**Kick-off: desktop cartesian dispensing robot**

Small electronics shops, labs and technical schools still lay glue and solder paste by hand. They need a bench robot that moves a syringe over the work and repeats a taught path. We'll sell it from our catalogue, 400 a year. Making cost should stay under USD 1,900.

**Work**
- Field 250 x 210 mm, 50 mm vertical stroke; the needle also turns ±360° about the vertical.
- Trays as large as the field; work and fixture together up to 45 mm high.
- Payload: 5 kg of work, 2 kg at the tool.
- Speeds: 500 mm/s across the field, 200 mm/s vertically, 800°/s in rotation.
- Return to a taught point within 0.1 mm.

**Place**
- Standing free on a bench: at most 385 mm wide and 450 mm deep, cables included, under a shelf at 650 mm.
- One person carries it: 18 kg at most.
- Rooms up to 35 °C; mains 100 to 120 V through an IEC C14 inlet.

**Must fit**
- 5 cc syringe barrels, 14 to 14.6 mm across.
- Customers' control wiring: 37-way D-sub, 24 V signals, including an outside stop contact.
- Our teaching pendant: 9-way D-sub, RS-232.

**Safety**
- An emergency stop must take away motor power without help from software.
- The tool must not drop when power fails.
- Fingers must not reach moving parts of the drives. Customers guard the work space themselves.

**Our means**

We build bench machines: machining, sheet metal, welding and an assembly hall. Regular suppliers cover castings, plastic mouldings, extrusions, gears, springs, rubber, circuit boards, cable sets, plating, painting and motion components.

**Design reasoning**

## What has to move, and how hard

The worst horizontal loads are nearly equal. The work axis moves 5 kg plus about 0.2 kg of carriage. The head axis moves 2 kg of tool plus about 3.1 kg of head. At 3 m/s² each takes 15 to 16 N, and with some 10 N for seals and belt, 26 N.

The acceleration is limited because the robot stands free. With the head at the end of an overhanging beam, 5.1 kg × 3 m/s² × 0.35 m gives 5.4 N m of tipping moment, about half of what the weight resists. Four M6 nuts in the floor allow bolting down for faster work.

## Move the work or move the bridge

A bridge travelling over a fixed table needs a guide and a drive on both sides. A jointed arm swings its elbow over the neighbouring bench place. So the work moves front to back on one guide in the base, and the head moves along a fixed beam. Each axis then has one guide and one motor, which serves the cost.

The carriage runs on a 15 mm rail with one 58.8 mm block. A second block would lengthen the base by 59 mm and the robot from about 407 to 466 mm, past the limit.

## The beam overhangs one side

The head motor lies behind the beam's web. It can't sit where a post stands, so it hangs outside one post and the beam overhangs by 75 mm. The head's stroke is centred on the beam, 37.5 mm off the table's middle. The tool holder sets the needle 37.5 mm back, which centres the field.

The posts stand 216 mm apart. Passing a 250 mm tray needs about 40 mm more, or 387 mm overall, which is over the limit. The narrow frame has to grow by 40 mm, to 216 + 40 + 44 + 75 = 375 mm over the beam, or 376 mm with its end plate, and the head cable be led within the other 9 mm wherever the head stands, clear of the tray.

## Belts and steppers

A 10 mm lead screw would turn at 3,000 rpm for 500 mm/s, where a stepper has little torque left. A 20-tooth, 2 mm belt pulley moves 40 mm a turn, so 750 rpm is enough. Steppers with home sensors also cost less than servos. A full step is 0.2 mm, too coarse for teaching a point to 0.1 mm, so the drivers microstep.

| Axis | Needed | Available at speed | Source |
|---|---|---|---|
| Both horizontal | 26 N | 55 N | 0.9 N m motor, 6.37 mm pitch radius |
| Vertical | 38 N | 50 N | 0.4 N m motor, 2:1 belt |
| Rotation | 0.25 N m | 0.4 N m | 0.25 N m motor, 4:1 belt |

The vertical figure is 23 N of weight, 7 N of acceleration and 8 N of drag. The rotary figure takes 2 kg at 30 mm radius of gyration, brought to speed in 0.1 s. The available figures are ratings to confirm on the motors.

Urethane bumpers end the horizontal strokes. A full-speed crash puts 780 N on a steel post 16 mm above its weld: 780 × 16 / 107 mm³ = 117 MPa, half of yield. The 3 mm sheet round the weld isn't yet shown to bear this, and has to be worked out before release.

## A quill that lifts and turns

Carrying the rotary motor on the vertical slide would add weight and a flexing lead. Instead a 10 mm ball-spline shaft slides through a nut that a fixed motor turns. No lead goes to the slide, which runs on a 9 mm rail.

The motors sit behind the quill, over the beam, so the head's weight hardly twists it. The 2 kg tool hangs about 55 mm before the channel's shear centre. That is 1.1 N m, and in plain twist roughly 0.09 mm at the lowered needle at mid-beam. It repeats from cycle to cycle.

A power-off brake on the vertical motor holds 0.14 × 2 / 0.00637 = 44 N against 23 N. A 0.2 N/mm spring, set by the rear knob, eases the motor.

## Folded steel at 400 a year

A cast-iron base with 8 mm walls and deck would weigh about 11 kg, against some 4 kg in sheet, and take the robot past 18 kg. Cast aluminium is light enough, but brings patterns and more machining. Dies for a dozen covers don't pay at this volume.

The frame is therefore laser-cut and bent S235: a 2 mm pan, a 3 mm bed and a 3 mm beam channel, welded to 40 x 22 x 3 mm box posts. Only the two rail seats are milled, each after it is welded in, so distortion is cut away where it matters. Covers are 1.2 mm DC01, painted; the rear panel is 1.5 mm and zinc plated, so that it earths through its screws.

Carriages, head plate, bracket, slide and spline housing are milled from 6061-T6. The spline sleeve is turned from the same alloy, the lift drive's cross shaft and the balance rod from 303 stainless. The balance nut and sheave are acetal.

## Slots and fingers

Two 4.5 mm deck slots pass the carriage's legs. The head's neck leaves the beam through a third. A 6 mm neck would need an 8.5 mm slot, and ISO 13857 asks for 80 mm from such a slot to the drive, which runs 11 mm behind. Up to 6 mm, 10 mm is enough, so the slot is 5.5 mm wide, which leaves 0.5 mm for folding errors, and the neck 4 mm thick. The carriage runs closer to the slot, but the head comes with it, in the space that customers guard.

The neck is 53 mm wide and 4 mm long, or 8 mm with its roots. The 2 kg tool, 43.5 mm in front, bends it by 0.00035 rad. That is 0.06 mm at the lowered needle, 184 mm below, and it repeats like the beam's twist. A full-speed crash, with the 780 N taken 100 mm above the neck, stresses it to about 125 MPa, half of yield.

In the hood, 2.6 mm vents cool the motors, and a sheet guard closes off the belt stage. The hood's roof stops up to 18 mm behind the cap, where a finger or a dropped screw could reach the 24 V board. A lip on the cap covers this gap, but for 3 mm at each end.

## Power, stop and leads

The motors draw 6.2 A at 24 V, or 149 W. Logic, fan and brake add about 10 W, so a 200 W supply is bought. A 60 mm fan draws air through the base.

The stop loop runs through the button's two contacts and the outside stop. Opening it drops the motor relay and removes the drivers' enable, neither through the processor.

A drag chain would need a tray along the beam. One 11 mm cable arches from the hood to a bracket on the far post, then drops to a rear socket. The beam motor's leads run inside that post.

Guides, motors, belts, bearings, spline, supply and connectors are bought.

## Building and reaching it

1. Weld the base and mill its rail seat. Weld on the beam, mill the second seat square to the first, and paint the frame with both masked.
2. Fit the supply, driver board and processor board, then the work axis and the beam axis. Each motor slides 1.5 mm either way to tension its belt.
3. Fit the panels, wire the base and beam, and close the beam except for its top.
4. Build the head on the bench and screw it to its carriage. Slide the beam's top cover in beneath it.
5. Fit deck, hood, cable and tool; test the stop and earth.

For service, each base cover slides forward 45 mm and off sideways. Supply terminals are reached through two plugged holes in the bed.

## Check against the brief

**Met:**
- Field at zero rotation: 250 x 210 mm, with 50 mm of vertical stroke, plus 2 mm to each bumper; rotation ±360°.
- Work height: at the top of its stroke, 2 mm short of the bumper, the needle stands 53 mm above the carriage, against 45 mm of work and fixture.
- Mass: 15.5 kg, estimated, against 18 kg.
- Syringe: 15 mm bore with a thumb screw.
- Inlet, both D-sub ports and the mains range: C14, 37 and 9 ways, and a supply for 100 to 120 V.
- Drives: belts and pulleys are out of finger reach, 11 mm behind the beam's slot and 17 mm below the deck's, where 10 mm is asked.

**Missed:** full-size trays. Work passing between the posts is 210 mm wide at most. A 250 mm tray can be treated only over about 85 mm from its rear edge. A full-depth tray also reaches 85 mm behind the posts, where the head cable must be tied aside.

**To be tested:** both payloads at full speed, the 0.1 mm return, a 35 °C room, the emergency stop and the brake. With the head near mid-stroke and the pendant unplugged, the robot takes up about 347 x 407 mm, over cable and stop button, and the cable's crest stands about 575 mm high. The depth with the pendant, mains and control leads plugged in, and the cable's height and sideways swing at both ends of travel, need checking.

**Not costed:** the cost aim is served by single guides, open-loop steppers and folded sheet. The parts and hours have to be priced against USD 1,900 before release.

**Trade-offs:**
- The full field holds only at zero rotation or a full turn; at 180° the needle covers 175 of the 250 mm. The full field at every angle takes 75 mm more stroke each way, past both bench limits: can the buyer do without it?
- Without encoders, lost steps go unseen until homing.
- The brake acts through two belts, so a broken belt drops the tool. The manual has work loaded with the carriage run forward, in front of the tool, and the tool propped before hands go under it. This stays open: the buyer must say whether that is enough, or else a brake has to act on the slide itself.
- The balance spring's pull grows by 11 N from bumper to bumper.
- The guide blocks' wipers are the rails' only seals.

## A tray that can't pass

The wider frame, with its new run for the head cable, isn't in the model that follows yet, and it holds up the release.

design.py (build123d, millimetres) builds the pieces and their assembly, and ends with product, the parts list, where each made piece names the folder of its shop programs. Its other words: bodies: what moves as one, the first standing still; joins: how the copies of a body hold; joints: a tree, each at 0 in the pose drawn; holds_by: the pair that keeps a setting, or hand, or load; stops: copies that meet at the end of a range; couples: gears, screws, belts and cables; springs: their two ends; cables: drawn only; order: each copy with the way it comes from, and how far; show: about six seconds of the product at work; carries: the load of its use; yearly: how many are made in a year; spec: the ratings, loads, sizes and flows of such a product; drives: what moves each axis; tools: tool points with their payload. Part 1 of 4:

FILE: design.py
"""Desktop cartesian dispensing robot: 250 x 210 x 50 mm and a turning quill, with its controller in the base.

x runs from the back of the posts to the front, y along the beam, z up from the bench.
The Y axis carries the work along x, the X axis carries the head along y.
The needle's field is centred on the table. Work that passes between the posts is 210 mm wide at most; before them it may take the whole 250.
Pieces of the frame are drawn from the middle of the base's rear edge, pieces of the head from the head's middle plane.
"""

import math
from contextlib import contextmanager

from build123d import *


# ---- Sheet, screws
COVER_T, PANEL_T, PAN_T, FRAME_T = 1.2, 1.5, 2.0, 3.0
PANEL_R = 1.0
SEAM = 0.3
M3, M4 = 3, 4  # tapped holes
M3_DEPTH = 5.5
SHORT_SCREW = 8  # headed screws up to this length stretch too little to stay tight by themselves
CLEAR = {3: 3.4, 4: 4.5, 5: 5.5}
COUNTERBORE = {3: 6, 4: 8}
PITCH = {3: 0.5, 4: 0.7, 5: 0.8, 6: 1.0, 8: 1.25}
CLINCH_HOLE = {3: 4.2, 4: 5.4, 6: 8.7}
LEAD_IN = 0.4
DOWEL_D, DOWEL_L, DOWEL_TIGHT, DOWEL_SLIP, STOP_PIN_TIGHT = 3, 10, 2.98, 3.02, 4.98

# ---- Base
HALF_W, DEPTH, DECK = 130, 289, 112
SHOULDER_R = 8
PAN_Z = 8
PAN_TOP, SKIRT_Z = PAN_Z + PAN_T, PAN_Z - COVER_T
PAN_HALF, PAN_FRONT = 128.5, 287
GUSSET_X, GUSSET_Z, PAN_RIM_Z, PAN_RIM_END = (60, 130), 60, 30, 281
PAN_TABS_Y, PAN_TONGUE_Y = ((-120, -85), (55, 120)), (-82, 52)
RELIEF_X, RELIEF_Z = (65, 188), 13
SKIRT_NOTCH_Z = (22, 100)
SKIRT_TAB, SKIRT_SCREW_X, SKIRT_SCREW_Y = 19, (59, 276), 115.5
STRIP_HALF, DECK_SLOT = 17.5, 4.5
DECK_SCREW_X, DECK_SCREW_Y = (6.5, 280.5), 82
PANEL_TOP, PANEL_FLANGE = DECK - COVER_T, 14
LEG_NOTCH_W, LEG_NOTCH_DEPTH = 6, 2.5  # in the panels' flanges, for the carriage's legs while a bumper gives
FOOT_D, FRONT_FOOT = 15, (254, 116)  # the rear feet stand under the posts
BENCH_BOLTS = [(x, s * y) for x, y in ((20, 75), (255, 30)) for s in (-1, 1)]  # M6, for bolting the robot down on 8 mm spacers
STIFFENER_X, STIFFENER_HALF = (15.5, 271.5), 15
DECK_PILLARS, DECK_PILLAR_L = [(x, y) for x in (105, 190) for y in (-56, 37)], 30

# ---- Posts
POST_D, POST_W, POST_WALL, POST_R = 40, 22, 3, 4
POST_IN, POST_Y = HALF_W - POST_W, HALF_W - POST_W / 2
POST_HOLE_Z, POST_HOLE_X = [129 + 52.5 * k for k in range(3)], (10, 31)
PANEL_SCREW_Z, BEAM_SCREW_Z, BRACKET_SCREW_Z = (14, 96), 274, (236, 252)
END_SCREW_Z = (285, 345)
GROMMET_HOLE, GROMMET_LOW_Z, GROMMET_HIGH_Z = 20, 82, 300  # the plugs of the X axis pass
FOOT_PLATE_PLAY = 0.2

# ---- Rear panel
EAR_TOP, FLANGE_NOTCH_Y, FLANGE_NOTCH_W = 108, 44, 3
FAN, FAN_SIZE, FAN_T, FAN_PITCH = (79, 42), 60, 15, 50
FAN_LEAD, FAN_LEAD_HOLE = (93, 87), 10
INLET, INLET_CUT, INLET_PITCH = (-66, 80), (27.5, 20), 40  # IEC 60320 C14
HEAD_SOCKET, HEAD_SOCKET_CUT, SOCKET_PITCH, PLUG_PITCH = (17, 38), (32, 11), 40, 51
IO_SOCKET, IO_CUT, IO_PITCH = (-64, 34), (57.5, 11.4), 63.5  # D-sub 37; the plug's shell enters the cut-out
FAN_HOLES = [(FAN[0] + a * FAN_PITCH / 2, FAN[1] + b * FAN_PITCH / 2) for a in (-1, 1) for b in (-1, 1)]

# ---- Front panel
FRONT_SCREWS = [(y, 22) for y in (-105, 70, 110)]
STOP_AT, START_AT, ROCKER_AT, PENDANT_AT = (96, 84), (62, 84), (-100, 80), (16, 42)
STOP_D, START_D, ROCKER_CUT = 16, 12, (19.2, 12.9)
PENDANT_CUT, PENDANT_PITCH = (19, 11.4), 25  # D-sub 9
FRONT_EARTH_AT = (-66, 95)
FRONT_VENTS, FRONT_VENT_AT, FRONT_VENT_PITCH, FRONT_VENT_SIZE = 7, (-100, 48), 6, (28, 3)

# ---- Beam
BEAM_Z0, BEAM_Z1, BEAM_D, BEAM_END = 266, 364, 82, -205
CHANNEL_Z0, CHANNEL_Z1, CHANNEL_END = BEAM_Z0 + COVER_T, BEAM_Z1 - 2 * COVER_T, -202.5
WEB_X = 52  # front face of the channel's web
LOW_LIP_Z, TOP_LIP_Z = 305.5, 311  # the slot between them is too narrow for a finger
TOP_SCREWS = [(8, -196.5), (8, 122.5)]
REAR_FLANGE = 14
END_FLANGE, END_FLANGE_X, FRONT_COVER_BACK, LOW_TAB = 15, 45, 46, (8, 14)
CLIP_AT, SPARE_HOLE = (-72, 280), (66, 286)
LOW_SCREWS, END_SCREWS = [(36, y) for y in (-160, -50, 70)], [(x, -196) for x in (23, 37)]
BRACKET_GLAND, GLAND_HOLE = (-24, 120), 20.4  # M20 x 1.5
FORK_BACK, FORK_FRONT, FORK_HALF, BRACKET_FOOT_Z = -40, -7.5, 15, 230

# ---- Parts that the X and the Y axis share
OVERRUN = 2
SEAT_W, SEAT_T, SEAT_SHOULDER = 20, 5, 3
RAIL_W, RAIL_H, RAIL_PITCH, RAIL_SUNK = 15, 10, 40, 4.5  # 15 mm miniature guide
BLOCK_W, BLOCK_L, GUIDE_H, BLOCK_HOLES = 32, 58.8, 16, (25, 25)
BIG_MOTOR, BIG_MOTOR_L, BIG_PILOT, BIG_BOLTS = 56.4, 45, 38.1, 47.14  # NEMA 23
SMALL_MOTOR, SMALL_PILOT, SMALL_BOLTS = 42.3, 22, 31  # NEMA 17
TENSION = 1.5  # how far the motor slides each way; it is drawn back with a spring balance, 70 N, while its screws are tightened
BELT_PITCH, BELT_T, BELT_W, NARROW_BELT_W, PITCH_LINE = 2, 0.63, 9, 6, 0.254  # 2GT; BELT_T is the backing, on which teeth of 1.1 x 0.75 stand
DRIVE_TEETH = 20
BELT_PLANE = 13  # from the face that the idler stands on to the belt's middle
IDLER_W = 13
CLAMP_L, CLAMP_W, CLAMP_T, CLAMP_PITCH = 12, 22, 3.5, 16
CLAMP_CHAMFER = 2  # its ends pass the pulleys' flanges while a bumper gives
CLAMP_GAP, CLAMP_TEETH, CLAMP_GROOVE = 0.5, 5, (1.1, 0.8)  # the lands squeeze the backing by a fifth, and the teeth fill the grooves
FLAG_W, FLAG_PITCH, FLAG_REACH = 16, 9, 15.5
SENSOR_PITCH, SENSOR_FOOT, LEAD_D = 19, 2.5, 10  # the sensor's plug passes the hole for its lead
BUMPER_D, BUMPER_L, BUMPER_STUD = 8, 5, 5
STOP_SIZE, STOP_HOLE_Z = (8, 10, 20), 16  # a crash at full speed, 780 N, bends it to 120 MPa
STOP_BACK = BUMPER_L + STOP_SIZE[0] / 2


def pulley_r(teeth):
    return teeth * BELT_PITCH / (2 * math.pi) - PITCH_LINE


BELT_BACK = round(pulley_r(DRIVE_TEETH) + BELT_T, 2)

# ---- Y axis
Y_STROKE, Y_MIDDLE, Y_NOW = 210 + 2 * OVERRUN, 143.5, 102
CARRIAGE_L, CARRIAGE_HALF, CARRIAGE_Z0, CARRIAGE_UNDER, CARRIAGE_TOP = 46, 21, 101, 113, 119
FIXTURE_HOLES, FIXTURE_DOWELS = [(a * 15, b * 12.5) for a in (-1, 1) for b in (-1, 1)], [(-15, 0), (15, 0)]
FIXTURE_DOWEL_D = 4.02
BED_Z, BED_Y, BED_X, BED_LEG_X, BED_TONGUE_Y = 76, (-77, 47), (3, 286), 44, -50
BED_WINDOWS, BED_WINDOW = [(100, 40), (185, 40)], (70, 40)
Y_RAIL_L = 275
Y_BELT_Y, Y_IDLER_X, Y_MOTOR_X = -39, 12.5, 256.5
SADDLE_HALF, SADDLE_ARM_Z, SADDLE_Z0, SADDLE_STEP, SADDLE_TOP = 18, 88, BED_Z + SEAT_T + GUIDE_H, CARRIAGE_Z0, 108  # the legs stand on the step
SADDLE_SEAT, SADDLE_DROP_Y, SADDLE_DROP_Z = SADDLE_Z0 + 6.5, -22, BED_Z + 2
LEG_SCREW_X, LEG_SCREW_Z = 18, 104.5
FORK_PLAY, LEG_SLOT, LEG_SLOT_TOP, SADDLE_DOWEL_DEPTH = 0.1, 3.04, 107, 8
Y_CLAMP_X, Y_FLAG_Y, Y_BUMPER_Y, Y_SENSOR_X = -9, 27, 22, 34
Y_STOPS = [(x, Y_BUMPER_Y) for x in (Y_MIDDLE + s * ((Y_STROKE + FLAG_W) / 2 + STOP_BACK) for s in (-1, 1))]

# ---- X axis
X_STROKE, X_MIDDLE, X_NOW = 250 + 2 * OVERRUN, (BEAM_END + HALF_W) / 2, -36
X_RAIL_L, X_RAIL_Z = 315, 287
X_BELT_Z, X_MOTOR_Y, X_IDLER_Y = 326, -172, 118
X_FACE = WEB_X + SEAT_T + GUIDE_H
X_LUG_BACK, X_STALK_BACK, X_NECK_BACK, X_PLATE_FRONT, X_OUTER_BACK, NECK_Z, PAD_TOP = 64, 75.3, 76.5, 79.5, 83.5, (LOW_LIP_Z + 0.75, TOP_LIP_Z - 0.75), 331
X_PLATE_Y, X_ARM_BACK, X_ARM_UNDER, X_SCREW_SEAT = -20, WEB_X + 2, 308, X_FACE + 2.5
X_CLAMP_Y, X_LUG_Y, X_LUG_Z, X_FLAG_Z, X_SENSOR_Y = 9.5, 29.5, 336, 343, -137
X_STOPS = [(X_MIDDLE + X_LUG_Y - (X_STROKE + FLAG_W) / 2 - STOP_BACK, 340), (X_MIDDLE + X_CLAMP_Y + (X_STROKE + CLAMP_L) / 2 + STOP_BACK, 311.5)]

# ---- Head covers
HEAD_HALF, HEAD_BACK, HEAD_FRONT, HEAD_TOP = 35, 90, 149, 477
HEAD_BOTTOM = 279
CAP_BACK, CAP_Z, CAP_LIP = 45, 452, 24  # the cap's lip covers the gap in the hood's roof
HOOD_BACK, HOOD_FRONT, HOOD_Z0, HOOD_TOP = -25, 100, 370, 451.5
HOOD_ROOF_X, HOOD_ROOF_HALF, HOOD_CORNER_R = (27, 39), 20.8, 4
CORNER_R, CORNER_REACH = 2, 6
VENT_W, VENT_PITCH = 2.6, 5.2
SIDE_VENTS, SIDE_VENT_X, SIDE_VENT_Z, SIDE_VENT_L = 20, 37.5, (391, 429.5), 33
REAR_VENTS, REAR_VENT_Z, REAR_VENT_L = 11, 430.5, 31
CAP_VENTS, CAP_VENT_X, CAP_VENT_PITCH, CAP_VENT_Z, CAP_VENT_L = 7, 73.5, 4.7, 463.5, 19
HOOD_SCREW_Z, COVER_SCREW_Z = (375, 442), (295, 363.5)
HOOD_GLAND_X = 6
KNOB_Z, KNOB_D, KNOB_X = 395, 32, (-62, -46)
KNOB_PLATE, KNOB_SCREW_Y = (57, 37), 18

# ---- Inside the head
PLATE_BACK, PLATE_FRONT, PLATE_HALF, PLATE_Z = 91, 99, 33.7, (283, 455)
PLATE_MID = (PLATE_BACK + PLATE_FRONT) / 2
MOUNT_Z = (314.5, 326.5)
MOUNT_SCREWS, MOUNT_DOWELS = [(y, z) for y in (-11, 21.5) for z in MOUNT_Z], [(y, MOUNT_Z[0]) for y in (-3.5, 29)]
FLOOR_SCREW_Y, R_PLATE_SCREW_Y, MOUNT_SEAT, PLATE_SEAT = 12, 25, PLATE_BACK + 3.5, PLATE_BACK + 4.5
PILOT_D = 15.02  # H7, for the flange of the cross shaft's bearing, which centres the Z motor bracket
QUILL_X, QUILL_D, QUILL_FLAT, QUILL_Z = 125, 10, 4.5, (248, 474)
Z_STROKE = 50 + 2 * OVERRUN
Z_RAIL_Y, Z_RAIL_Z, Z_RAIL_L, Z_RAIL_PITCH, Z_GUIDE_H, Z_BLOCK_HOLES = -22.5, 336, 100, 20, 10, (16, 15)  # 9 mm miniature guide
Z_RAIL_W, RAIL_DOWEL_PITCH, RAIL_DOWEL_PROUD = 9, 80, 1.5
SLIDE_Z, SLIDE_H, SLIDE_R, SLIDE_FLANGE_X, SLIDE_FLANK, SLIDE_FRONT = 363, 24, 11.5, 118.5, -32.8, 142.5
SLIDE_REBATE = (1.5, 2.5)  # it passes the idler's flange
Z_BELT_Y, CROSS_Z, Z_IDLER_Z, IDLER_SLOT, IDLER_TRAVEL = 21.5, 390, 293, 5.4, 1
Z_MOTOR_AT, Z_MOTOR_X, Z_MOTOR_L, Z_STAGE, Z_STAGE_X = (-12, 398.5), 36, 40, (16, 32), 22.4
Z_TENSION, KEY_HOLE, CROSS_SHIM = 0.5, 5, 2
BRAKE_D, BRAKE_L = 32, 14
BRACKET_BACK, BRACKET_Z, BRACKET_ARM = 30, (374, 420), (10, 407)
BRACKET_SCREWS = [(14, 378), (14, 402), (29, 402)]
Z_SENSOR_AT, Z_BUMPER_Y, SHORT_BUMPER_D, SHORT_BUMPER_L = (-4, 390), 6, 10, 8
Z_BUMPERS = [(Z_BUMPER_Y, SLIDE_Z + (SLIDE_H + SHORT_BUMPER_D) / 2), (Z_BUMPER_Y, SLIDE_Z - Z_STROKE - (SLIDE_H + SHORT_BUMPER_D) / 2)]
Z_FLAG_X, Z_FLAG_SCREW_Z, Z_FLAG_THREAD, TAP_WAY_D = 106.5, (357, 369), 6, 4.5
R_PLATE_HALF, R_TENSION = 31, 0.8
R_MOTOR_X, R_MOTOR_L, R_STAGE, R_BELT_Z = 69, 34, (16, 64), 470
HOUSING_HALF, HOUSING_Z, HOUSING_SCREWS = 22, (425.5, 450.5), [(y, z) for y in (-16, 16) for z in (430, 446)]
SHIM_T = 0.5  # chosen at assembly, from 0.3 to 0.6 and foils of 0.02, to fill the gap under the housing
HOUSING_FOOT = PLATE_FRONT + SHIM_T
SLEEVE_Z, SLEEVE_D, DISC_Z, DISC_D, DISC_T = (385, 474), 28, 409.5, 39, 1.5
SLEEVE_FLAT = (12, R_BELT_Z - 13, R_BELT_Z - 5)  # for the pulley's set screw: height over the axis, from, to
NUT_D, NUT_L, NUT_SCREW_Z = 21, 33, (397, 403)  # 10 mm ball spline
COLLAR_D, COLLAR_H = 18, 7
WALL_MID = (BRACKET_BACK + Z_MOTOR_X) / 2
FRAME_SCREWS, FRAME_FRONT, FRAME_TOP = [(52, 27), (76, 14), (WALL_MID, -12.5)], 82, 411
FRAME_HALF, FRAME_WALL_HALF = 33.3, 24.5  # the base keeps the hood's sides off the belt stage
BALANCE_NUT_Y, BALANCE_NUT_TOP = (-10, 27), 409
BALANCE_X, BALANCE_NUT_T, BALANCE_TRAVEL, WIRE_EYE = -12, 12, 7, (23, 404)
SHEAVE_AT, SHEAVE_D, WIRE_Y, WIRE_HOLE, WIRE_HOLE_D = (131, 440), 12, 25.5, (25, 434.5), 6
GUARD_X, GUARD_TOP, GUARD_FOOT, GUARD_SCREWS = (BALANCE_X + BALANCE_NUT_T + BALANCE_TRAVEL, BRACKET_BACK - 0.5), 408.5, (20.5, -22, 4), [(15, -16), (15, -2)]
WIRE_SLOT = (24, 20, 27, 401)  # its front end, its sides and its lower end
EYE_Z, ANCHOR_Z, ANCHOR_TAB_Z, ANCHOR_TAB, ANCHOR_FOLD_Y = 418, 347, 342, 5, (7, 16)
LEAD_HOLE, BUSH_D = (24, 414), 12
SPRING_X = SHEAVE_AT[0] + SHEAVE_D / 2
HOLDER_H, HUB_HALF, HOLDER_HALF, HOLDER_BAR = 12, 9, 12, 16
SYRINGE_D, BARREL_BORE = 14.2, 15  # 5 cc barrels are 14 to 14.6 across
SYRINGE_TILT, SYRINGE_L, NEEDLE_DROP = 45, 83, 4  # from the flange to the needle's bend, and from there down; cap and hose turn under the beam
NEEDLE_OFFSET, NEEDLE_Z = -X_MIDDLE, 174  # it makes up for the overhang
BEARINGS = {"686": (6, 13, 5, 8.2), "6800": (10, 19, 5, 12.9), "6805": (25, 37, 7, 28.8)}  # bore, outside, width, inner ring
FLANGES = {"686": (15, 1.1), "6800": (21, 1), "6805": (40, 1.5)}
SEATS = {name: sizes[1] - 0.01 for name, sizes in BEARINGS.items()}  # N7

# ---- Electrics
BOARD_T, STANDOFF_L = 1.6, 10
BOARD_Z = PAN_Z + STANDOFF_L
DRIVER_AT, DRIVER_SIZE = (48, 53), (146, 70)
DRIVER_HOLES = [(x, y) for x in (4, 73, 142) for y in (4, 66)]
CHIP_X, CHIP_Y, CHIP_HOLES, CHIP_HOLE_Z = [22 + 34 * k for k in range(4)], 32, 24.4, 14
CHIP_PINS = [(k - 12, -2 if k % 2 else 2) for k in range(25)]  # HZIP-25
CHIP_T = 4.8
SINK_Y, SINK_SIZE, SINK_Z, SINK_SLOTS, SINK_PITCH = CHIP_Y + CHIP_T / 2, (136, 42), 4, 9, 14
DRIVER_SOCKETS = {**{f"J{k + 1}": (pins, x, 10) for k, (pins, x) in enumerate(zip((4, 6, 4, 4), CHIP_X))}, "J5": (2, 130, 62), "J6": (2, 94, 63), "J7": (2, 14, 63), "J8": (16, 44, 63), "J9": (3, 83, 63)}  # pins, x, y
PROCESSOR_AT, PROCESSOR_SIZE = (199, 53), (74, 70)
PROCESSOR_HOLES = [(x, y) for x in (4, 70) for y in (4, 66)]
PROCESSOR_SOCKETS = {"J1": (16, 32, 64), "J2": (20, 37, 6), "J3": (6, 60, 55), "J4": (5, 65.5, 17), "J5": (3, 8, 17), "J6": (3, 8, 29), "J7": (4, 9, 41)}
IO_BOARD_X, IO_SIZE, IO_SOCKET_V = 7, (76, 56), 21
IO_SOCKETS = {"J2": (20, 33, 51.5), "J3": (3, 67, 51.5)}
PANEL_BOARD_AT, PANEL_BOARD_SIZE, PANEL_STANDOFF_L = (56, 40), (56, 24), 8
PANEL_BOARD_HOLES = [(4, 12), (52, 12)]
LAMPS = [(18 + 10 * k, 19) for k in range(3)]
PANEL_SOCKETS = {"J1": (6, 33, 5), "J2": (2, 15, 5)}
HEAD_BOARD_AT, HEAD_BOARD_SIZE, PILLAR_L = (-21, -32), (59, 42), BRACKET_Z[1] - BRACKET_Z[0]
HEAD_BOARD_HOLES = [(8, 13), *[(WALL_MID - HEAD_BOARD_AT[0], y) for y in (11, 29)]]  # on a pillar, and on the motor bracket's wall
HEAD_SOCKETS = {"J1": (6, 21, 26), "J2": (6, 40, 26), "J3": (4, 39, 16), "J4": (3, 33.5, 36), "J5": (3, 45, 36), "J6": (4, 21, 16), "J7": (5, 22, 5.5)}
SUPPLY_AT, SUPPLY_SIZE = (124, -23.5), (194, 55, 26)
TERMINAL_REACH, TERMINAL_PITCH, ACCESS_D = 89, 7.5, 22  # a driver reaches the terminals through the bed
SUPPLY_HOLES = [(a * 75, b * 20) for a in (-1, 1) for b in (-1, 1)]
FILTER_AT, FILTER_PITCH, FUSE_AT, FUSE_PITCH, EARTH_AT = (120, -102), 54, (205, -106), 30, (56, -88)
STUD_L, LUG_T, EARTH_NUT_H, SMALL_WASHER_T = 15, 0.8, 3.2, 0.4

# ---- Head cable
CABLE_D, WRAP_D, WRAP_PITCH, WRAP_GAP = 11, 14.2, 13.5, 2
ARCH = [(-24, 120, 294), (-18, 126, 332), (-10, 134, 375), (-2, 135, 422), (9, 128, 470), (22, 113, 511), (34, 92, 540), (44, 64, 560), (49, 37, 568), (51, 12, 568)]
DROP = [(-24, 120, 254), (-30, 117, 198), (-43, 107, 154), (-65, 88, 114), (-88, 66, 83), (-94, 47, 66), (-89, 30, 54), (-74, 19, 45), (-52, *HEAD_SOCKET)]


# ======== Features
AXES = {"x": (1, 0, 0), "y": (0, 1, 0), "z": (0, 0, 1)}
CUT = Mode.SUBTRACT


def row(count, pitch, middle=0):
    return [middle + (k - (count - 1) / 2) * pitch for k in range(count)]


def grid(across, up, middle=(0, 0)):
    return [(u, v) for u in row(2, across, middle[0]) for v in row(2, up, middle[1])]


def pair(pitch, middle):
    return [(u, middle[1]) for u in row(2, pitch, middle[0])]


def shifted(points, by):
    return [(u + by[0], v + by[1]) for u, v in points]


def outline(corners):
    """A polygon; a third number rounds that corner."""
    with BuildSketch() as sketch:
        Polygon(*[c[:2] for c in corners], align=None)
        for corner in corners:
            if len(corner) > 2 and corner[2]:
                fillet(sketch.vertices().sort_by_distance((*corner[:2], 0))[0], corner[2])
    return sketch.sketch


def rectangle(u0, u1, v0, v1, r=0):
    return outline([(u0, v0, r), (u1, v0, r), (u1, v1, r), (u0, v1, r)])


def window(middle, size, r=0):
    return rectangle(*row(2, size[0], middle[0]), *row(2, size[1], middle[1]), r)


def circles(points, d):
    with BuildSketch() as sketch:
        with Locations(*points):
            Circle(d / 2)
    return sketch.sketch


def slots(points, length, width, angle=0):
    with BuildSketch() as sketch:
        with Locations(*points):
            SlotOverall(length, width, rotation=angle)
    return sketch.sketch


def open_slot(end, width, toward):
    """A slot from a round end out through the edge, along the first axis."""
    return slots([(end[0] + toward * width / 2, end[1])], 2 * width, width)


def hexagon(flats):
    with BuildSketch() as sketch:
        RegularPolygon(flats / 2, 6, major_radius=False)
    return sketch.sketch


def folded(line, t, r=None, radii=None):
    """The section of a bent sheet, which lies to the left of the line. r: the inside radius; radii: another one at some corners."""
    points = [Vector(*p) for p in line]
    ways = [(b - a).normalized() for a, b in zip(points, points[1:])]
    lefts = [Vector(-w.Y, w.X) for w in ways]
    near, far = [line[0]], [tuple(points[0] + lefts[0] * t)[:2]]
    for k in range(1, len(ways)):
        inside, turns_left = (radii or {}).get(k, r or t), ways[k - 1].cross(ways[k]).Z > 0
        near.append((*line[k], inside + t * turns_left))
        far.append((*tuple(points[k] + (lefts[k - 1] + lefts[k]) * t)[:2], inside + t * (not turns_left)))
    return outline([*near, line[-1], tuple(points[-1] + lefts[-1] * t)[:2], *far[::-1]])


def prism(axis, sketch, a, b, mode=Mode.ADD):
    """Extrudes a sketch along an axis from a to b. The sketch's axes are y z, x z or x y."""
    plane = {"x": Plane.YZ.offset(min(a, b)), "y": Plane.XZ.offset(-min(a, b)), "z": Plane.XY.offset(min(a, b))}[axis]
    extrude(plane * sketch, abs(b - a), dir=AXES[axis], mode=mode)


def block(x0, x1, y0, y1, z0, z1, mode=Mode.ADD):
    prism("z", rectangle(x0, x1, y0, y1), z0, z1, mode)


def boss(d, a, b, axis="z", at=(0, 0)):
    prism(axis, circles([at], d), a, b)


def drill(axis, points, d, a, b):
    prism(axis, circles(points, d), a, b, CUT)


def tap(axis, points, d, face, end):
    """A blind thread from face to end, over a core hole that is three pitches deeper."""
    drill(axis, points, d, face, end)
    drill(axis, points, d - PITCH[d], face, end + math.copysign(3 * PITCH[d], end - face))


def counterbore(axis, points, size, face, seat, end):
    drill(axis, points, COUNTERBORE[size], face, seat)
    drill(axis, points, CLEAR[size], face, end)


def spin(profile, mode=Mode.ADD):
    """Revolves a profile of (radius, z) about z."""
    revolve(Plane.XZ * outline(profile), Axis.Z, mode=mode)


def seat(axis, at, d, face, end):
    """A bore with a lead-in at its mouth."""
    way = math.copysign(1, end - face)
    cutter = Plane(origin=spot(axis, at, face), z_dir=Vector(AXES[axis]) * way)
    shape = outline([(0, 0), (d / 2 + LEAD_IN, 0), (d / 2, LEAD_IN), (d / 2, abs(end - face)), (0, abs(end - face))])
    revolve(cutter * (Plane.XZ * shape), Axis(cutter.origin, cutter.z_dir), mode=CUT)


def bearing_bore(axis, at, name, a, b):
    """One bore for a flanged bearing at each end."""
    seat(axis, at, SEATS[name], a, b)
    seat(axis, at, SEATS[name], b, a)


def spot(axis, at, level):
    u, v = at
    return {"x": (level, u, v), "y": (u, level, v), "z": (u, v, level)}[axis]


# ======== Frame
def bolt_slots(middle, pitch, size, travel=TENSION):
    """Slots for a motor's four screws; it slides both ways along the first axis to set its belt."""
    return slots(grid(pitch, pitch, middle), CLEAR[size] + 2 * travel, CLEAR[size])


REAR_FEET, FRONT_FEET = [[(x, s * y) for s in (-1, 1)] for x, y in ((POST_D / 2, POST_Y), FRONT_FOOT)]
ACCESS_HOLES = pair(2 * TERMINAL_REACH, SUPPLY_AT)
SKIRT_SCREWS = [(x, s * SKIRT_SCREW_Y) for x in SKIRT_SCREW_X for s in (-1, 1)]
MAINS_SCREWS = pair(FILTER_PITCH, FILTER_AT) + pair(FUSE_PITCH, FUSE_AT)
PAN_STANDOFFS = shifted(DRIVER_HOLES, DRIVER_AT) + shifted(PROCESSOR_HOLES, PROCESSOR_AT)


def make_pan():
    with BuildPart() as pan:
        prism("x", folded([(-PAN_HALF, GUSSET_Z), (-PAN_HALF, PAN_Z), (PAN_HALF, PAN_Z), (PAN_HALF, GUSSET_Z)], PAN_T), POST_D, PAN_RIM_END)
        prism("y", outline([(GUSSET_X[0], GUSSET_Z), (GUSSET_X[1], PAN_RIM_Z), (PAN_RIM_END, PAN_RIM_Z), (PAN_RIM_END, GUSSET_Z)]), -HALF_W, HALF_W, CUT)
        block(0, POST_D, -POST_IN, POST_IN, PAN_Z, PAN_TOP)
        for y0, y1 in PAN_TABS_Y:
            prism("y", folded([(PAN_RIM_END, PAN_Z), (PAN_FRONT, PAN_Z), (PAN_FRONT, PAN_RIM_Z)], PAN_T), y0, y1)
        block(PAN_RIM_END, PAN_FRONT - 0.5, *PAN_TONGUE_Y, PAN_Z, PAN_TOP)
        drill("z", [EARTH_AT], M4, PAN_Z, PAN_TOP)
        drill("z", FRONT_FEET, CLINCH_HOLE[4], PAN_Z, PAN_TOP)
        drill("z", BENCH_BOLTS, CLINCH_HOLE[6], PAN_Z, PAN_TOP)
        drill("z", PAN_STANDOFFS + SKIRT_SCREWS + MAINS_SCREWS, CLINCH_HOLE[3], PAN_Z, PAN_TOP)
        drill("z", shifted(SUPPLY_HOLES, SUPPLY_AT), CLEAR[3], PAN_Z, PAN_TOP)
        drill("x", FRONT_SCREWS, CLINCH_HOLE[4], PAN_FRONT - PAN_T, PAN_FRONT)
    return pan.part


POST_Z = (SKIRT_Z, CHANNEL_Z1 - FRAME_T)
POST_GROMMETS = [(POST_D / 2, z) for z in (GROMMET_LOW_Z, GROMMET_HIGH_Z)]


def post(side):
    """A length of box tube with its tapped holes; side -1 is under the overhang."""
    outer, inner, y = side * HALF_W, side * POST_IN, side * POST_Y
    screw_z, spare_z = [*PANEL_SCREW_Z, BEAM_SCREW_Z, *(BRACKET_SCREW_Z if side > 0 else ())], POST_HOLE_Z[:2] if side > 0 else POST_HOLE_Z
    with BuildPart() as tube:
        prism("z", window((POST_D / 2, y), (POST_D, POST_W), POST_R), *POST_Z)
        prism("z", window((POST_D / 2, y), (POST_D - 2 * POST_WALL, POST_W - 2 * POST_WALL), POST_R - POST_WALL), *POST_Z, CUT)
        drill("x", [(y, z) for z in screw_z], M3, 0, POST_WALL)
        drill("x", [(y, z) for z in spare_z], M4, 0, POST_WALL)
        drill("y", [(x, z) for x in POST_HOLE_X for z in POST_HOLE_Z], M4, outer, outer - side * POST_WALL)
        if side > 0:  # the way for the X axis's leads, and the end plate's screws
            drill("y", POST_GROMMETS, GROMMET_HOLE, inner, inner + POST_WALL)
            drill("y", [(POST_D / 2, z) for z in END_SCREW_Z], M3, outer, outer - POST_WALL)
    return tube.part


def make_near_post():
    return post(-1)


def make_far_post():
    return post(1)


def make_foot_plate():
    """Closes a post's lower end, and takes the screw of its foot."""
    less = 2 * POST_WALL + FOOT_PLATE_PLAY
    with BuildPart() as plate:
        prism("z", window((0, 0), (POST_D - less, POST_W - less), 1.5), 0, FRAME_T)
        drill("z", [(0, 0)], M4, 0, FRAME_T)
    return plate.part


Y_SENSOR_HOLES = [(Y_SENSOR_X, y) for y in row(2, SENSOR_PITCH, Y_FLAG_Y)]
X_SENSOR_HOLES = [(X_SENSOR_Y, z) for z in row(2, SENSOR_PITCH, X_FLAG_Z)]


def make_y_bed():
    under = BED_Z - FRAME_T
    with BuildPart() as bed:
        prism("x", folded([(BED_Y[1], PAN_TOP), (BED_Y[1], BED_Z), (BED_Y[0], BED_Z), (BED_Y[0], PAN_TOP)], FRAME_T), BED_LEG_X, BED_X[1])
        prism("z", outline([(BED_X[0], BED_TONGUE_Y, 3), (BED_LEG_X, BED_TONGUE_Y), (BED_LEG_X, BED_Y[1] - 2 * FRAME_T), (BED_X[0], BED_Y[1] - 2 * FRAME_T, 3)]), under, BED_Z)
        for middle in BED_WINDOWS:
            prism("y", window(middle, BED_WINDOW, 8), *BED_Y, CUT)
        prism("z", open_slot((Y_MOTOR_X - TENSION, Y_BELT_Y), BIG_PILOT + 0.3, 1), under, BED_Z, CUT)  # the motor slides in from the front
        drill("z", [(Y_IDLER_X, Y_BELT_Y)], CLEAR[5], under, BED_Z)
        drill("z", DECK_PILLARS + Y_SENSOR_HOLES, M3, under, BED_Z)
        drill("z", [(Y_SENSOR_X, Y_FLAG_Y)], LEAD_D, under, BED_Z)
        drill("z", ACCESS_HOLES, ACCESS_D, under, BED_Z)
        prism("z", bolt_slots((Y_MOTOR_X, Y_BELT_Y), BIG_BOLTS, 4), under, BED_Z, CUT)
    return bed.part


def make_beam_channel():
    back = WEB_X - FRAME_T
    with BuildPart() as channel:
        prism("y", folded([(0, CHANNEL_Z0), (WEB_X, CHANNEL_Z0), (WEB_X, CHANNEL_Z1), (0, CHANNEL_Z1)], FRAME_T), CHANNEL_END, HALF_W)
        block(0, 1.5, CHANNEL_END, HALF_W, CHANNEL_Z1 - FRAME_T, CHANNEL_Z1, CUT)
        for side in (-1, 1):
            block(0, POST_D, side * POST_IN, side * HALF_W, CHANNEL_Z0, CHANNEL_Z0 + FRAME_T, CUT)
        prism("x", slots([(X_MOTOR_Y, X_BELT_Z)], BIG_PILOT + 0.3 + 2 * TENSION, BIG_PILOT + 0.3), back, WEB_X, CUT)
        prism("x", bolt_slots((X_MOTOR_Y, X_BELT_Z), BIG_BOLTS, 4), back, WEB_X, CUT)
        drill("x", [(X_IDLER_Y, X_BELT_Z)], CLEAR[5], back, WEB_X)
        drill("x", X_SENSOR_HOLES, M3, back, WEB_X)
        drill("x", [(X_SENSOR_Y, X_FLAG_Z)], LEAD_D, back, WEB_X)
        drill("z", TOP_SCREWS, CLINCH_HOLE[4], CHANNEL_Z1 - FRAME_T, CHANNEL_Z1)
        drill("z", LOW_SCREWS + END_SCREWS, M3, CHANNEL_Z0, CHANNEL_Z0 + FRAME_T)
    return channel.part


def make_stop_post():
    with BuildPart() as stop:
        prism("z", window((0, 0), STOP_SIZE[:2]), 0, STOP_SIZE[2])
        drill("x", [(0, STOP_HOLE_Z)], M3, *row(2, STOP_SIZE[0]))
    return stop.part


def rail_holes(length, pitch):
    return [(x, 0) for x in row(int((length - 10) // pitch) + 1, pitch)]


def rail_seat(length):
    """A flat bar, milled after welding, with a shoulder that the rail is pushed against."""
    edge = RAIL_W / 2 + SEAT_SHOULDER
    with BuildPart() as bar:
        block(-length / 2, length / 2, edge - SEAT_W, edge, 0, SEAT_T + 1)
        block(-length / 2, length / 2, edge - SEAT_W, RAIL_W / 2, SEAT_T, SEAT_T + 1, CUT)
        drill("z", rail_holes(length, RAIL_PITCH), M3, 0, SEAT_T)
    return bar.part


def make_y_rail_seat():
    return rail_seat(Y_RAIL_L)


def make_x_rail_seat():
    return rail_seat(X_RAIL_L)


# ======== Covers of the base
def base_cover(side):
    start, inner = POST_D + SEAM, STRIP_HALF + DECK_SLOT
    section = folded([(HALF_W - SKIRT_TAB, SKIRT_Z), (HALF_W, SKIRT_Z), (HALF_W, DECK), (inner, DECK)], COVER_T, radii={2: SHOULDER_R - COVER_T})
    with BuildPart() as cover:
        prism("x", section, start, DEPTH)
        block(-PANEL_T, start, inner, POST_IN - SEAM, PANEL_TOP, DECK)
        block(*RELIEF_X, inner, HALF_W, SKIRT_Z, RELIEF_Z, CUT)
        block(RELIEF_X[1], FRONT_FOOT[0] + FOOT_D / 2 + 2, inner, FRONT_FOOT[1] + FOOT_D / 2 + 1, SKIRT_Z, PAN_Z, CUT)  # the cover slides past the foot
        drill("y", [(start, z) for z in SKIRT_NOTCH_Z], 3, HALF_W - COVER_T, HALF_W)
        drill("z", [(x, DECK_SCREW_Y) for x in DECK_SCREW_X], CLEAR[4], PANEL_TOP, DECK)
        drill("z", [(x, SKIRT_SCREW_Y) for x in SKIRT_SCREW_X], CLEAR[3], SKIRT_Z, PAN_Z)
        if side < 0:
            mirror(about=Plane.XZ, mode=Mode.REPLACE)
    return cover.part


def make_near_base_cover():
    return base_cover(-1)


def make_far_base_cover():
    return base_cover(1)


def make_centre_strip():
    with BuildPart() as strip:
        prism("z", rectangle(-PANEL_T, DEPTH, -STRIP_HALF, STRIP_HALF, 1), PANEL_TOP, DECK)
        drill("z", [(x, 0) for x in DECK_SCREW_X], CLEAR[4], PANEL_TOP, DECK)
    return strip.part


def make_strip_stiffener():
    with BuildPart() as bar:
        prism("z", rectangle(*STIFFENER_X, -STIFFENER_HALF, STIFFENER_HALF, 2), PANEL_TOP - PAN_T, PANEL_TOP)
    return bar.part


DECK_NUTS = [[(x, y) for y in row(3, DECK_SCREW_Y)] for x in DECK_SCREW_X]
PANEL_SCREWS = [(s * POST_Y, z) for s in (-1, 1) for z in PANEL_SCREW_Z]


def leg_notches(edge):
    for side in (-1, 1):
        prism("z", window((edge, side * (STRIP_HALF + DECK_SLOT / 2)), (2 * LEG_NOTCH_DEPTH, LEG_NOTCH_W), 1), PANEL_TOP - PANEL_T, PANEL_TOP, CUT)


def make_rear_panel():
    half = POST_IN - 1
    with BuildPart() as panel:
        prism("x", rectangle(-HALF_W + 0.5, HALF_W - 0.5, SKIRT_Z, EAR_TOP, 2), -PANEL_T, 0)
        prism("y", folded([(PANEL_FLANGE - PANEL_T, PANEL_TOP), (-PANEL_T, PANEL_TOP), (-PANEL_T, EAR_TOP)], PANEL_T, PANEL_R), -half, half)
        for y in (-FLANGE_NOTCH_Y, FLANGE_NOTCH_Y):
            block(-PANEL_T, PANEL_FLANGE, *row(2, FLANGE_NOTCH_W, y), EAR_TOP - 1, PANEL_TOP, CUT)
        leg_notches(PANEL_FLANGE - PANEL_T)
        drill("z", DECK_NUTS[0], CLINCH_HOLE[4], PANEL_TOP - PANEL_T, PANEL_TOP)
        drill("x", PANEL_SCREWS, CLEAR[3], -PANEL_T, 0)
        drill("x", [FAN], FAN_SIZE - 3, -PANEL_T, 0)
        drill("x", [FAN_LEAD], FAN_LEAD_HOLE, -PANEL_T, 0)
        drill("x", FAN_HOLES, CLINCH_HOLE[3], -PANEL_T, 0)
        for middle, size in ((INLET, INLET_CUT), (HEAD_SOCKET, HEAD_SOCKET_CUT), (IO_SOCKET, IO_CUT)):
            prism("x", window(middle, size, 2), -PANEL_T, 0, CUT)
        drill("x", pair(INLET_PITCH, INLET) + pair(SOCKET_PITCH, HEAD_SOCKET) + pair(PLUG_PITCH, HEAD_SOCKET) + pair(IO_PITCH, IO_SOCKET), CLEAR[3], -PANEL_T, 0)
    return panel.part


FRONT_FACE = PAN_FRONT + PANEL_T


def make_front_panel():
    half, flange, corner = HALF_W - COVER_T - SEAM, HALF_W - SHOULDER_R - 2, PANEL_TOP - PANEL_T - PANEL_R
    with BuildPart() as panel:
        prism("x", outline([(-half, PAN_Z + 0.5, 2), (half, PAN_Z + 0.5, 2), (half, corner, 5), (-half, corner, 5)]), PAN_FRONT, FRONT_FACE)
        prism("y", folded([(FRONT_FACE, corner - 1), (FRONT_FACE, PANEL_TOP), (FRONT_FACE - PANEL_FLANGE, PANEL_TOP)], PANEL_T, PANEL_R), -flange, flange)
        leg_notches(FRONT_FACE - PANEL_FLANGE)
        drill("z", DECK_NUTS[1], CLINCH_HOLE[4], PANEL_TOP - PANEL_T, PANEL_TOP)
        drill("x", FRONT_SCREWS, CLEAR[4], PAN_FRONT, FRONT_FACE)
        drill("x", [FRONT_EARTH_AT], M4, PAN_FRONT, FRONT_FACE)
        drill("x", [STOP_AT], STOP_D + 0.2, PAN_FRONT, FRONT_FACE)
        drill("x", [START_AT], START_D + 0.2, PAN_FRONT, FRONT_FACE)
        prism("x", window(ROCKER_AT, ROCKER_CUT), PAN_FRONT, FRONT_FACE, CUT)
        prism("x", window(PENDANT_AT, PENDANT_CUT, 2), PAN_FRONT, FRONT_FACE, CUT)
        drill("x", pair(PENDANT_PITCH, PENDANT_AT) + shifted(LAMPS, PANEL_BOARD_AT), CLEAR[3], PAN_FRONT, FRONT_FACE)
        drill("x", shifted(PANEL_BOARD_HOLES, PANEL_BOARD_AT), CLINCH_HOLE[3], PAN_FRONT, FRONT_FACE)
        prism("x", slots([(y, FRONT_VENT_AT[1]) for y in row(FRONT_VENTS, FRONT_VENT_PITCH, FRONT_VENT_AT[0])], *FRONT_VENT_SIZE, 90), PAN_FRONT, FRONT_FACE, CUT)
    return panel.part


# ======== Covers of the beam
UNDER_TOP = BEAM_Z1 - COVER_T
BEAM_SCREWS = [(s * POST_Y, BEAM_SCREW_Z) for s in (-1, 1)]


def make_beam_rear_cover():
    with BuildPart() as cover:
        prism("y", folded([(REAR_FLANGE, UNDER_TOP), (-COVER_T, UNDER_TOP), (-COVER_T, BEAM_Z0)], COVER_T), BEAM_END, HALF_W)
        drill("z", TOP_SCREWS, CLEAR[4], CHANNEL_Z1, UNDER_TOP)
        drill("x", BEAM_SCREWS, CLEAR[3], -COVER_T, 0)
        drill("x", [CLIP_AT], CLINCH_HOLE[4], -COVER_T, 0)
        drill("x", [SPARE_HOLE], CLEAR[3], -COVER_T, 0)
    return cover.part


def make_beam_top_cover():
    with BuildPart() as cover:
        prism("y", folded([(BEAM_D, TOP_LIP_Z), (BEAM_D, BEAM_Z1), (1, BEAM_Z1)], COVER_T), BEAM_END + 1, HALF_W)
        drill("z", TOP_SCREWS, CLEAR[4], UNDER_TOP, BEAM_Z1)
    return cover.part


def make_beam_end_cover():
    front, flange, bend = BEAM_D - COVER_T - SEAM, BEAM_END + END_FLANGE, 2 * COVER_T
    start = REAR_FLANGE + 1.5
    with BuildPart() as cover:
        block(0.6, front, BEAM_END, BEAM_END + COVER_T, BEAM_Z0 + bend, UNDER_TOP - bend)
        prism("x", folded([(flange, UNDER_TOP), (BEAM_END, UNDER_TOP), (BEAM_END, TOP_LIP_Z)], COVER_T), start, front - 1)
        prism("x", folded([(BEAM_END, LOW_LIP_Z), (BEAM_END, BEAM_Z0), (flange, BEAM_Z0)], COVER_T), start, END_FLANGE_X)
        block(0.6, start - COVER_T, BEAM_END, BEAM_END + COVER_T, BEAM_Z0, CHANNEL_Z1 - SEAM)
        block(END_FLANGE_X + COVER_T, front, BEAM_END, BEAM_END + COVER_T, BEAM_Z0, LOW_LIP_Z)
        drill("z", END_SCREWS, CLEAR[3], BEAM_Z0, CHANNEL_Z0)
    return cover.part


def make_beam_end_plate():
    outer, tangent = HALF_W + COVER_T, UNDER_TOP - 2 * COVER_T
    with BuildPart() as plate:
        prism("y", outline([(-COVER_T, BEAM_Z0, 2), (BEAM_D, BEAM_Z0, 2), (BEAM_D, tangent, 2), (WEB_X, tangent), (WEB_X, BEAM_Z1), (-COVER_T, BEAM_Z1, 2)]), HALF_W, outer)
        prism("x", folded([(outer, TOP_LIP_Z), (outer, UNDER_TOP), (outer - END_FLANGE, UNDER_TOP)], COVER_T), WEB_X + 2, X_PLATE_FRONT)  # the top cover rests on it
        drill("y", [(POST_D / 2, z) for z in END_SCREW_Z], CLEAR[3], HALF_W, outer)
    return plate.part


def make_beam_front_cover():
    with BuildPart() as cover:
        prism("y", folded([(FRONT_COVER_BACK, BEAM_Z0), (BEAM_D, BEAM_Z0), (BEAM_D, LOW_LIP_Z)], COVER_T), BEAM_END + COVER_T + SEAM, HALF_W - SEAM)
        for x, y in LOW_SCREWS:
            prism("z", rectangle(x - LOW_TAB[0], WEB_X, y - LOW_TAB[1], y + LOW_TAB[1], 3), BEAM_Z0, CHANNEL_Z0)
        drill("z", LOW_SCREWS, CLEAR[3], BEAM_Z0, CHANNEL_Z0)
    return cover.part


def make_cable_bracket():
    x, y = BRACKET_GLAND
    with BuildPart() as bracket:
        prism("y", folded([(0, BRACKET_FOOT_Z), (0, BEAM_Z0), (x, BEAM_Z0)], FRAME_T), POST_IN, HALF_W)
        prism("z", rectangle(FORK_BACK, FORK_FRONT, y - FORK_HALF, y + FORK_HALF, 2), BEAM_Z0 - FRAME_T, BEAM_Z0)
        prism("z", open_slot(BRACKET_GLAND, GLAND_HOLE, -1), BEAM_Z0 - FRAME_T, BEAM_Z0, CUT)
        drill("x", [(POST_Y, z) for z in BRACKET_SCREW_Z], CLEAR[3], -FRAME_T, 0)
    return bracket.part


# ======== Y carriage, drawn from the middle of its guide block
Y_CLAMP_HOLES = [(Y_CLAMP_X, z) for z in row(2, CLAMP_PITCH, BED_Z + BELT_PLANE)]
Y_FLAG_HOLES = pair(FLAG_PITCH, (0, SADDLE_Z0))

LEG_HOLES = pair(2 * LEG_SCREW_X, (0, LEG_SCREW_Z))
Y_ARM_Y, Y_LUG_Y = Y_BELT_Y + BELT_BACK, Y_FLAG_Y - COVER_T / 2


def make_saddle():
    half, arm, lug, inner = CARRIAGE_L / 2, row(2, CLAMP_L, Y_CLAMP_X), FLAG_W / 2, BLOCK_W / 2 + 1
    plan = [(-half, -CARRIAGE_HALF), (arm[0], -CARRIAGE_HALF, 3.5), (arm[0], Y_ARM_Y), (arm[1], Y_ARM_Y), (arm[1], -CARRIAGE_HALF, 3.5), (half, -CARRIAGE_HALF),
            (half, CARRIAGE_HALF), (lug, CARRIAGE_HALF, 3.5), (lug, Y_LUG_Y), (-lug, Y_LUG_Y), (-lug, CARRIAGE_HALF, 3.5), (-half, CARRIAGE_HALF)]
    with BuildPart() as saddle:
        prism("z", outline(plan), SADDLE_Z0, SADDLE_STEP)
        block(-half, half, -SADDLE_HALF, SADDLE_HALF, SADDLE_Z0, SADDLE_TOP)
        chamfer(saddle.edges().filter_by(Axis.X).group_by(Axis.Z)[-1], LEAD_IN)
        block(*arm, Y_ARM_Y, -inner, SADDLE_ARM_Z, SADDLE_Z0)
        block(*arm, Y_ARM_Y, SADDLE_DROP_Y, SADDLE_DROP_Z, SADDLE_Z0)
        block(-lug, lug, inner, Y_LUG_Y, SADDLE_ARM_Z, SADDLE_Z0)
        counterbore("z", grid(*BLOCK_HOLES), 3, SADDLE_TOP, SADDLE_SEAT, SADDLE_Z0)
        for side in (-1, 1):
            tap("y", LEG_HOLES, 3, side * SADDLE_HALF, side * (SADDLE_HALF - 6))
            drill("y", [(0, LEG_SCREW_Z)], DOWEL_TIGHT, side * SADDLE_HALF, side * (SADDLE_HALF - SADDLE_DOWEL_DEPTH))  # dowels pressed in
        tap("y", Y_CLAMP_HOLES, 3, Y_ARM_Y, Y_ARM_Y + M3_DEPTH)
        tap("y", Y_FLAG_HOLES, 3, Y_LUG_Y, Y_LUG_Y - M3_DEPTH)
    return saddle.part


def make_carriage():
    half = CARRIAGE_L / 2
    with BuildPart() as carriage:
        block(-half, half, -CARRIAGE_HALF, CARRIAGE_HALF, CARRIAGE_Z0, CARRIAGE_TOP)
        block(-half, half, *row(2, 2 * SADDLE_HALF + FORK_PLAY), CARRIAGE_Z0, CARRIAGE_UNDER, CUT)
        block(*row(2, LEG_SLOT), -CARRIAGE_HALF, CARRIAGE_HALF, CARRIAGE_Z0, LEG_SLOT_TOP, CUT)  # for the saddle's dowels
        drill("z", FIXTURE_HOLES, M4, CARRIAGE_UNDER, CARRIAGE_TOP)  # for the fixture
        drill("z", FIXTURE_DOWELS, FIXTURE_DOWEL_D, CARRIAGE_UNDER, CARRIAGE_TOP)  # for its 4 m6 dowels
        drill("y", LEG_HOLES, CLEAR[3], -CARRIAGE_HALF, CARRIAGE_HALF)
    return carriage.part


def make_belt_clamp():
    with BuildPart() as clamp:
        prism("z", window((0, 0), (CLAMP_L, CLAMP_W), 1.5), 0, CLAMP_T)
        for side in (-1, 1):
            end = side * CLAMP_L / 2
            prism("y", outline([(end, CLAMP_T - CLAMP_CHAMFER), (end, CLAMP_T), (end - side * CLAMP_CHAMFER, CLAMP_T)]), -CLAMP_W / 2, CLAMP_W / 2, CUT)
        prism("z", window((0, 0), (CLAMP_L, BELT_W + 0.2)), 0, CLAMP_GAP, CUT)
        prism("z", slots([(x, 0) for x in row(CLAMP_TEETH, BELT_PITCH)], BELT_W + 0.1, CLAMP_GROOVE[0], 90), 0, CLAMP_GAP + CLAMP_GROOVE[1], CUT)  # for the belt's teeth
        drill("z", [(0, y) for y in row(2, CLAMP_PITCH)], CLEAR[3], 0, CLAMP_T)
    return clamp.part


def make_flag():
    with BuildPart() as flag:
        prism("z", rectangle(-FLAG_W / 2, FLAG_W / 2, -FLAG_REACH, 3.5, 1), 0, COVER_T)
        drill("z", pair(FLAG_PITCH, (0, 0)), CLEAR[3], 0, COVER_T)
    return flag.part


SPACER_H, SPACER_BORE = BELT_PLANE - IDLER_W / 2, 5.2
SPACER_OUTSIDE = [(5, 0), (5, SPACER_H - 1.5), (3.5, SPACER_H)]


def make_idler_spacer():
    with BuildPart() as spacer:
        spin([(SPACER_BORE / 2, 0), *SPACER_OUTSIDE, (SPACER_BORE / 2, SPACER_H)])
    return spacer.part


# ======== X carriage and head
X_ARM_Z, X_LUG_TOP = X_BELT_Z - BELT_BACK, X_FLAG_Z - COVER_T / 2
X_CLAMP_HOLES = pair(CLAMP_PITCH, (WEB_X + BELT_PLANE, X_CLAMP_Y))
X_FLAG_HOLES = [(X_FACE, y) for y in row(2, FLAG_PITCH, X_LUG_Y)]
X_BLOCK_HOLES = grid(*BLOCK_HOLES, (0, X_RAIL_Z))


def make_x_carriage():
    left, low, neck, lug = X_PLATE_Y, X_RAIL_Z - BLOCK_W / 2, HEAD_HALF - 2, row(2, FLAG_W, X_LUG_Y)
    stalk = [(left, low, 3), (lug[1], low, 3), (lug[1], X_LUG_TOP), (lug[0], X_LUG_TOP), (lug[0], X_ARM_Z, 4.5), (left, X_ARM_Z)]
    with BuildPart() as carriage:
        prism("x", outline([(left, low, 3), (lug[1], low, 3), (lug[1], X_ARM_Z), (left, X_ARM_Z)]), X_FACE, X_STALK_BACK)
        prism("x", outline(stalk), X_STALK_BACK, X_NECK_BACK)
        prism("x", outline([*stalk[:3], (left, X_LUG_TOP, 8)]), X_NECK_BACK, X_PLATE_FRONT)  # its whole width braces the lug against the bumper
        block(X_PLATE_FRONT, X_OUTER_BACK, left, neck, *NECK_Z)
        block(X_OUTER_BACK, PLATE_BACK, -neck, neck, NECK_Z[0], PAD_TOP)
        block(X_ARM_BACK, X_FACE, *row(2, CLAMP_L, X_CLAMP_Y), X_ARM_UNDER, X_ARM_Z)
        block(X_LUG_BACK, X_STALK_BACK, *lug, X_LUG_Z, X_LUG_TOP)
        counterbore("x", X_BLOCK_HOLES, 3, X_PLATE_FRONT, X_SCREW_SEAT, X_FACE)
        drill("x", MOUNT_SCREWS, M4, X_OUTER_BACK, PLATE_BACK)
        drill("x", MOUNT_DOWELS, DOWEL_TIGHT, X_OUTER_BACK, PLATE_BACK)  # dowels pressed in
        tap("z", X_CLAMP_HOLES, 3, X_ARM_Z, X_ARM_Z - M3_DEPTH)
        drill("z", X_FLAG_HOLES, M3, X_LUG_Z, X_LUG_TOP)
    return carriage.part


Z_RAIL_HOLES = [(Z_RAIL_Y, Z_RAIL_Z + u) for u, _ in rail_holes(Z_RAIL_L, Z_RAIL_PITCH)]
RAIL_DOWELS = [(Z_RAIL_Y + (Z_RAIL_W + DOWEL_D) / 2, z) for z in row(2, RAIL_DOWEL_PITCH, Z_RAIL_Z)]
Z_SENSOR_HOLES, R_SENSOR_HOLES = pair(SENSOR_PITCH, Z_SENSOR_AT), [(0, z) for z in row(2, SENSOR_PITCH, DISC_Z)]
SIDE_SCREWS = [(PLATE_MID, z) for z in HOOD_SCREW_Z + COVER_SCREW_Z]
FLOOR_SCREWS, R_PLATE_SCREWS = [[(PLATE_MID, s * y) for s in (-1, 1)] for y in (FLOOR_SCREW_Y, R_PLATE_SCREW_Y)]


def make_head_plate():
    through = (PLATE_BACK, PLATE_FRONT)
    with BuildPart() as plate:
        prism("x", rectangle(-PLATE_HALF, PLATE_HALF, *PLATE_Z, 1.5), *through)
        chamfer(plate.edges().group_by(Axis.X)[0], LEAD_IN)
        counterbore("x", MOUNT_SCREWS, 4, PLATE_FRONT, MOUNT_SEAT, PLATE_BACK)
        drill("x", MOUNT_DOWELS, DOWEL_SLIP, *through)
        drill("x", RAIL_DOWELS, DOWEL_TIGHT, *through)  # the rail is pushed against these dowels
        counterbore("x", BRACKET_SCREWS, 3, PLATE_FRONT, PLATE_SEAT, PLATE_BACK)
        counterbore("x", HOUSING_SCREWS, 4, PLATE_BACK, PLATE_SEAT, PLATE_FRONT)
        drill("x", Z_RAIL_HOLES + Z_SENSOR_HOLES + R_SENSOR_HOLES, M3, *through)
        drill("x", Z_BUMPERS, STOP_PIN_TIGHT, *through)
        prism("x", slots([(Z_BELT_Y, Z_IDLER_Z)], IDLER_SLOT + 2 * IDLER_TRAVEL, IDLER_SLOT, 90), *through, CUT)
        drill("x", [(Z_BELT_Y, CROSS_Z)], PILOT_D, *through)
        drill("x", [WIRE_HOLE], WIRE_HOLE_D, *through)
        drill("x", [LEAD_HOLE], BUSH_D, *through)
        for side in (-1, 1):
            tap("y", SIDE_SCREWS, 3, side * PLATE_HALF, side * (PLATE_HALF - M3_DEPTH))
        tap("z", FLOOR_SCREWS, 3, PLATE_Z[0], PLATE_Z[0] + 6)
        tap("z", R_PLATE_SCREWS, 3, PLATE_Z[1], PLATE_Z[1] - 6)
    return plate.part


def make_head_floor():
    under = PLATE_Z[0] - FRAME_T
    with BuildPart() as floor:
        prism("z", rectangle(PLATE_BACK - 1, HEAD_FRONT - COVER_T - 0.5, -HEAD_HALF + 1.5, HEAD_HALF - 1.5, 2), under, PLATE_Z[0])
        drill("z", [(QUILL_X, 0)], QUILL_D + 1, under, PLATE_Z[0])
        drill("z", FLOOR_SCREWS, CLEAR[3], under, PLATE_Z[0])
    return floor.part


Z_MOTOR_SCREWS = grid(SMALL_BOLTS, SMALL_BOLTS, Z_MOTOR_AT)
PILLAR_AT, *BOARD_SCREWS = shifted(HEAD_BOARD_HOLES, HEAD_BOARD_AT)


def make_z_motor_bracket():
    half, (arm_y, arm_z), cross = HEAD_HALF - 2, BRACKET_ARM, (Z_BELT_Y, CROSS_Z)
    wall = [(-half, BRACKET_Z[0], 2), (half, BRACKET_Z[0], 2), (half, arm_z, 2), (arm_y, arm_z, 4.5), (arm_y, BRACKET_Z[1], 2), (-half, BRACKET_Z[1], 2)]
    with BuildPart() as bracket:
        prism("x", outline(wall), BRACKET_BACK, Z_MOTOR_X)
        prism("x", rectangle(arm_y, half, BRACKET_Z[0], arm_z, 2), Z_MOTOR_X, PLATE_BACK)
        prism("x", slots([Z_MOTOR_AT], SMALL_PILOT + 0.2 + 2 * Z_TENSION, SMALL_PILOT + 0.2), BRACKET_BACK, Z_MOTOR_X, CUT)
        drill("x", Z_MOTOR_SCREWS, M3 + 2 * Z_TENSION, BRACKET_BACK, Z_MOTOR_X)
        bearing_bore("x", cross, "686", BRACKET_BACK, PLATE_BACK)
        tap("x", BRACKET_SCREWS, 3, PLATE_BACK, PLATE_BACK - 6.5)
        tap("z", FRAME_SCREWS, 3, BRACKET_Z[0], BRACKET_Z[0] + 5)
        tap("z", BOARD_SCREWS, 3, BRACKET_Z[1], BRACKET_Z[1] - M3_DEPTH)
    return bracket.part
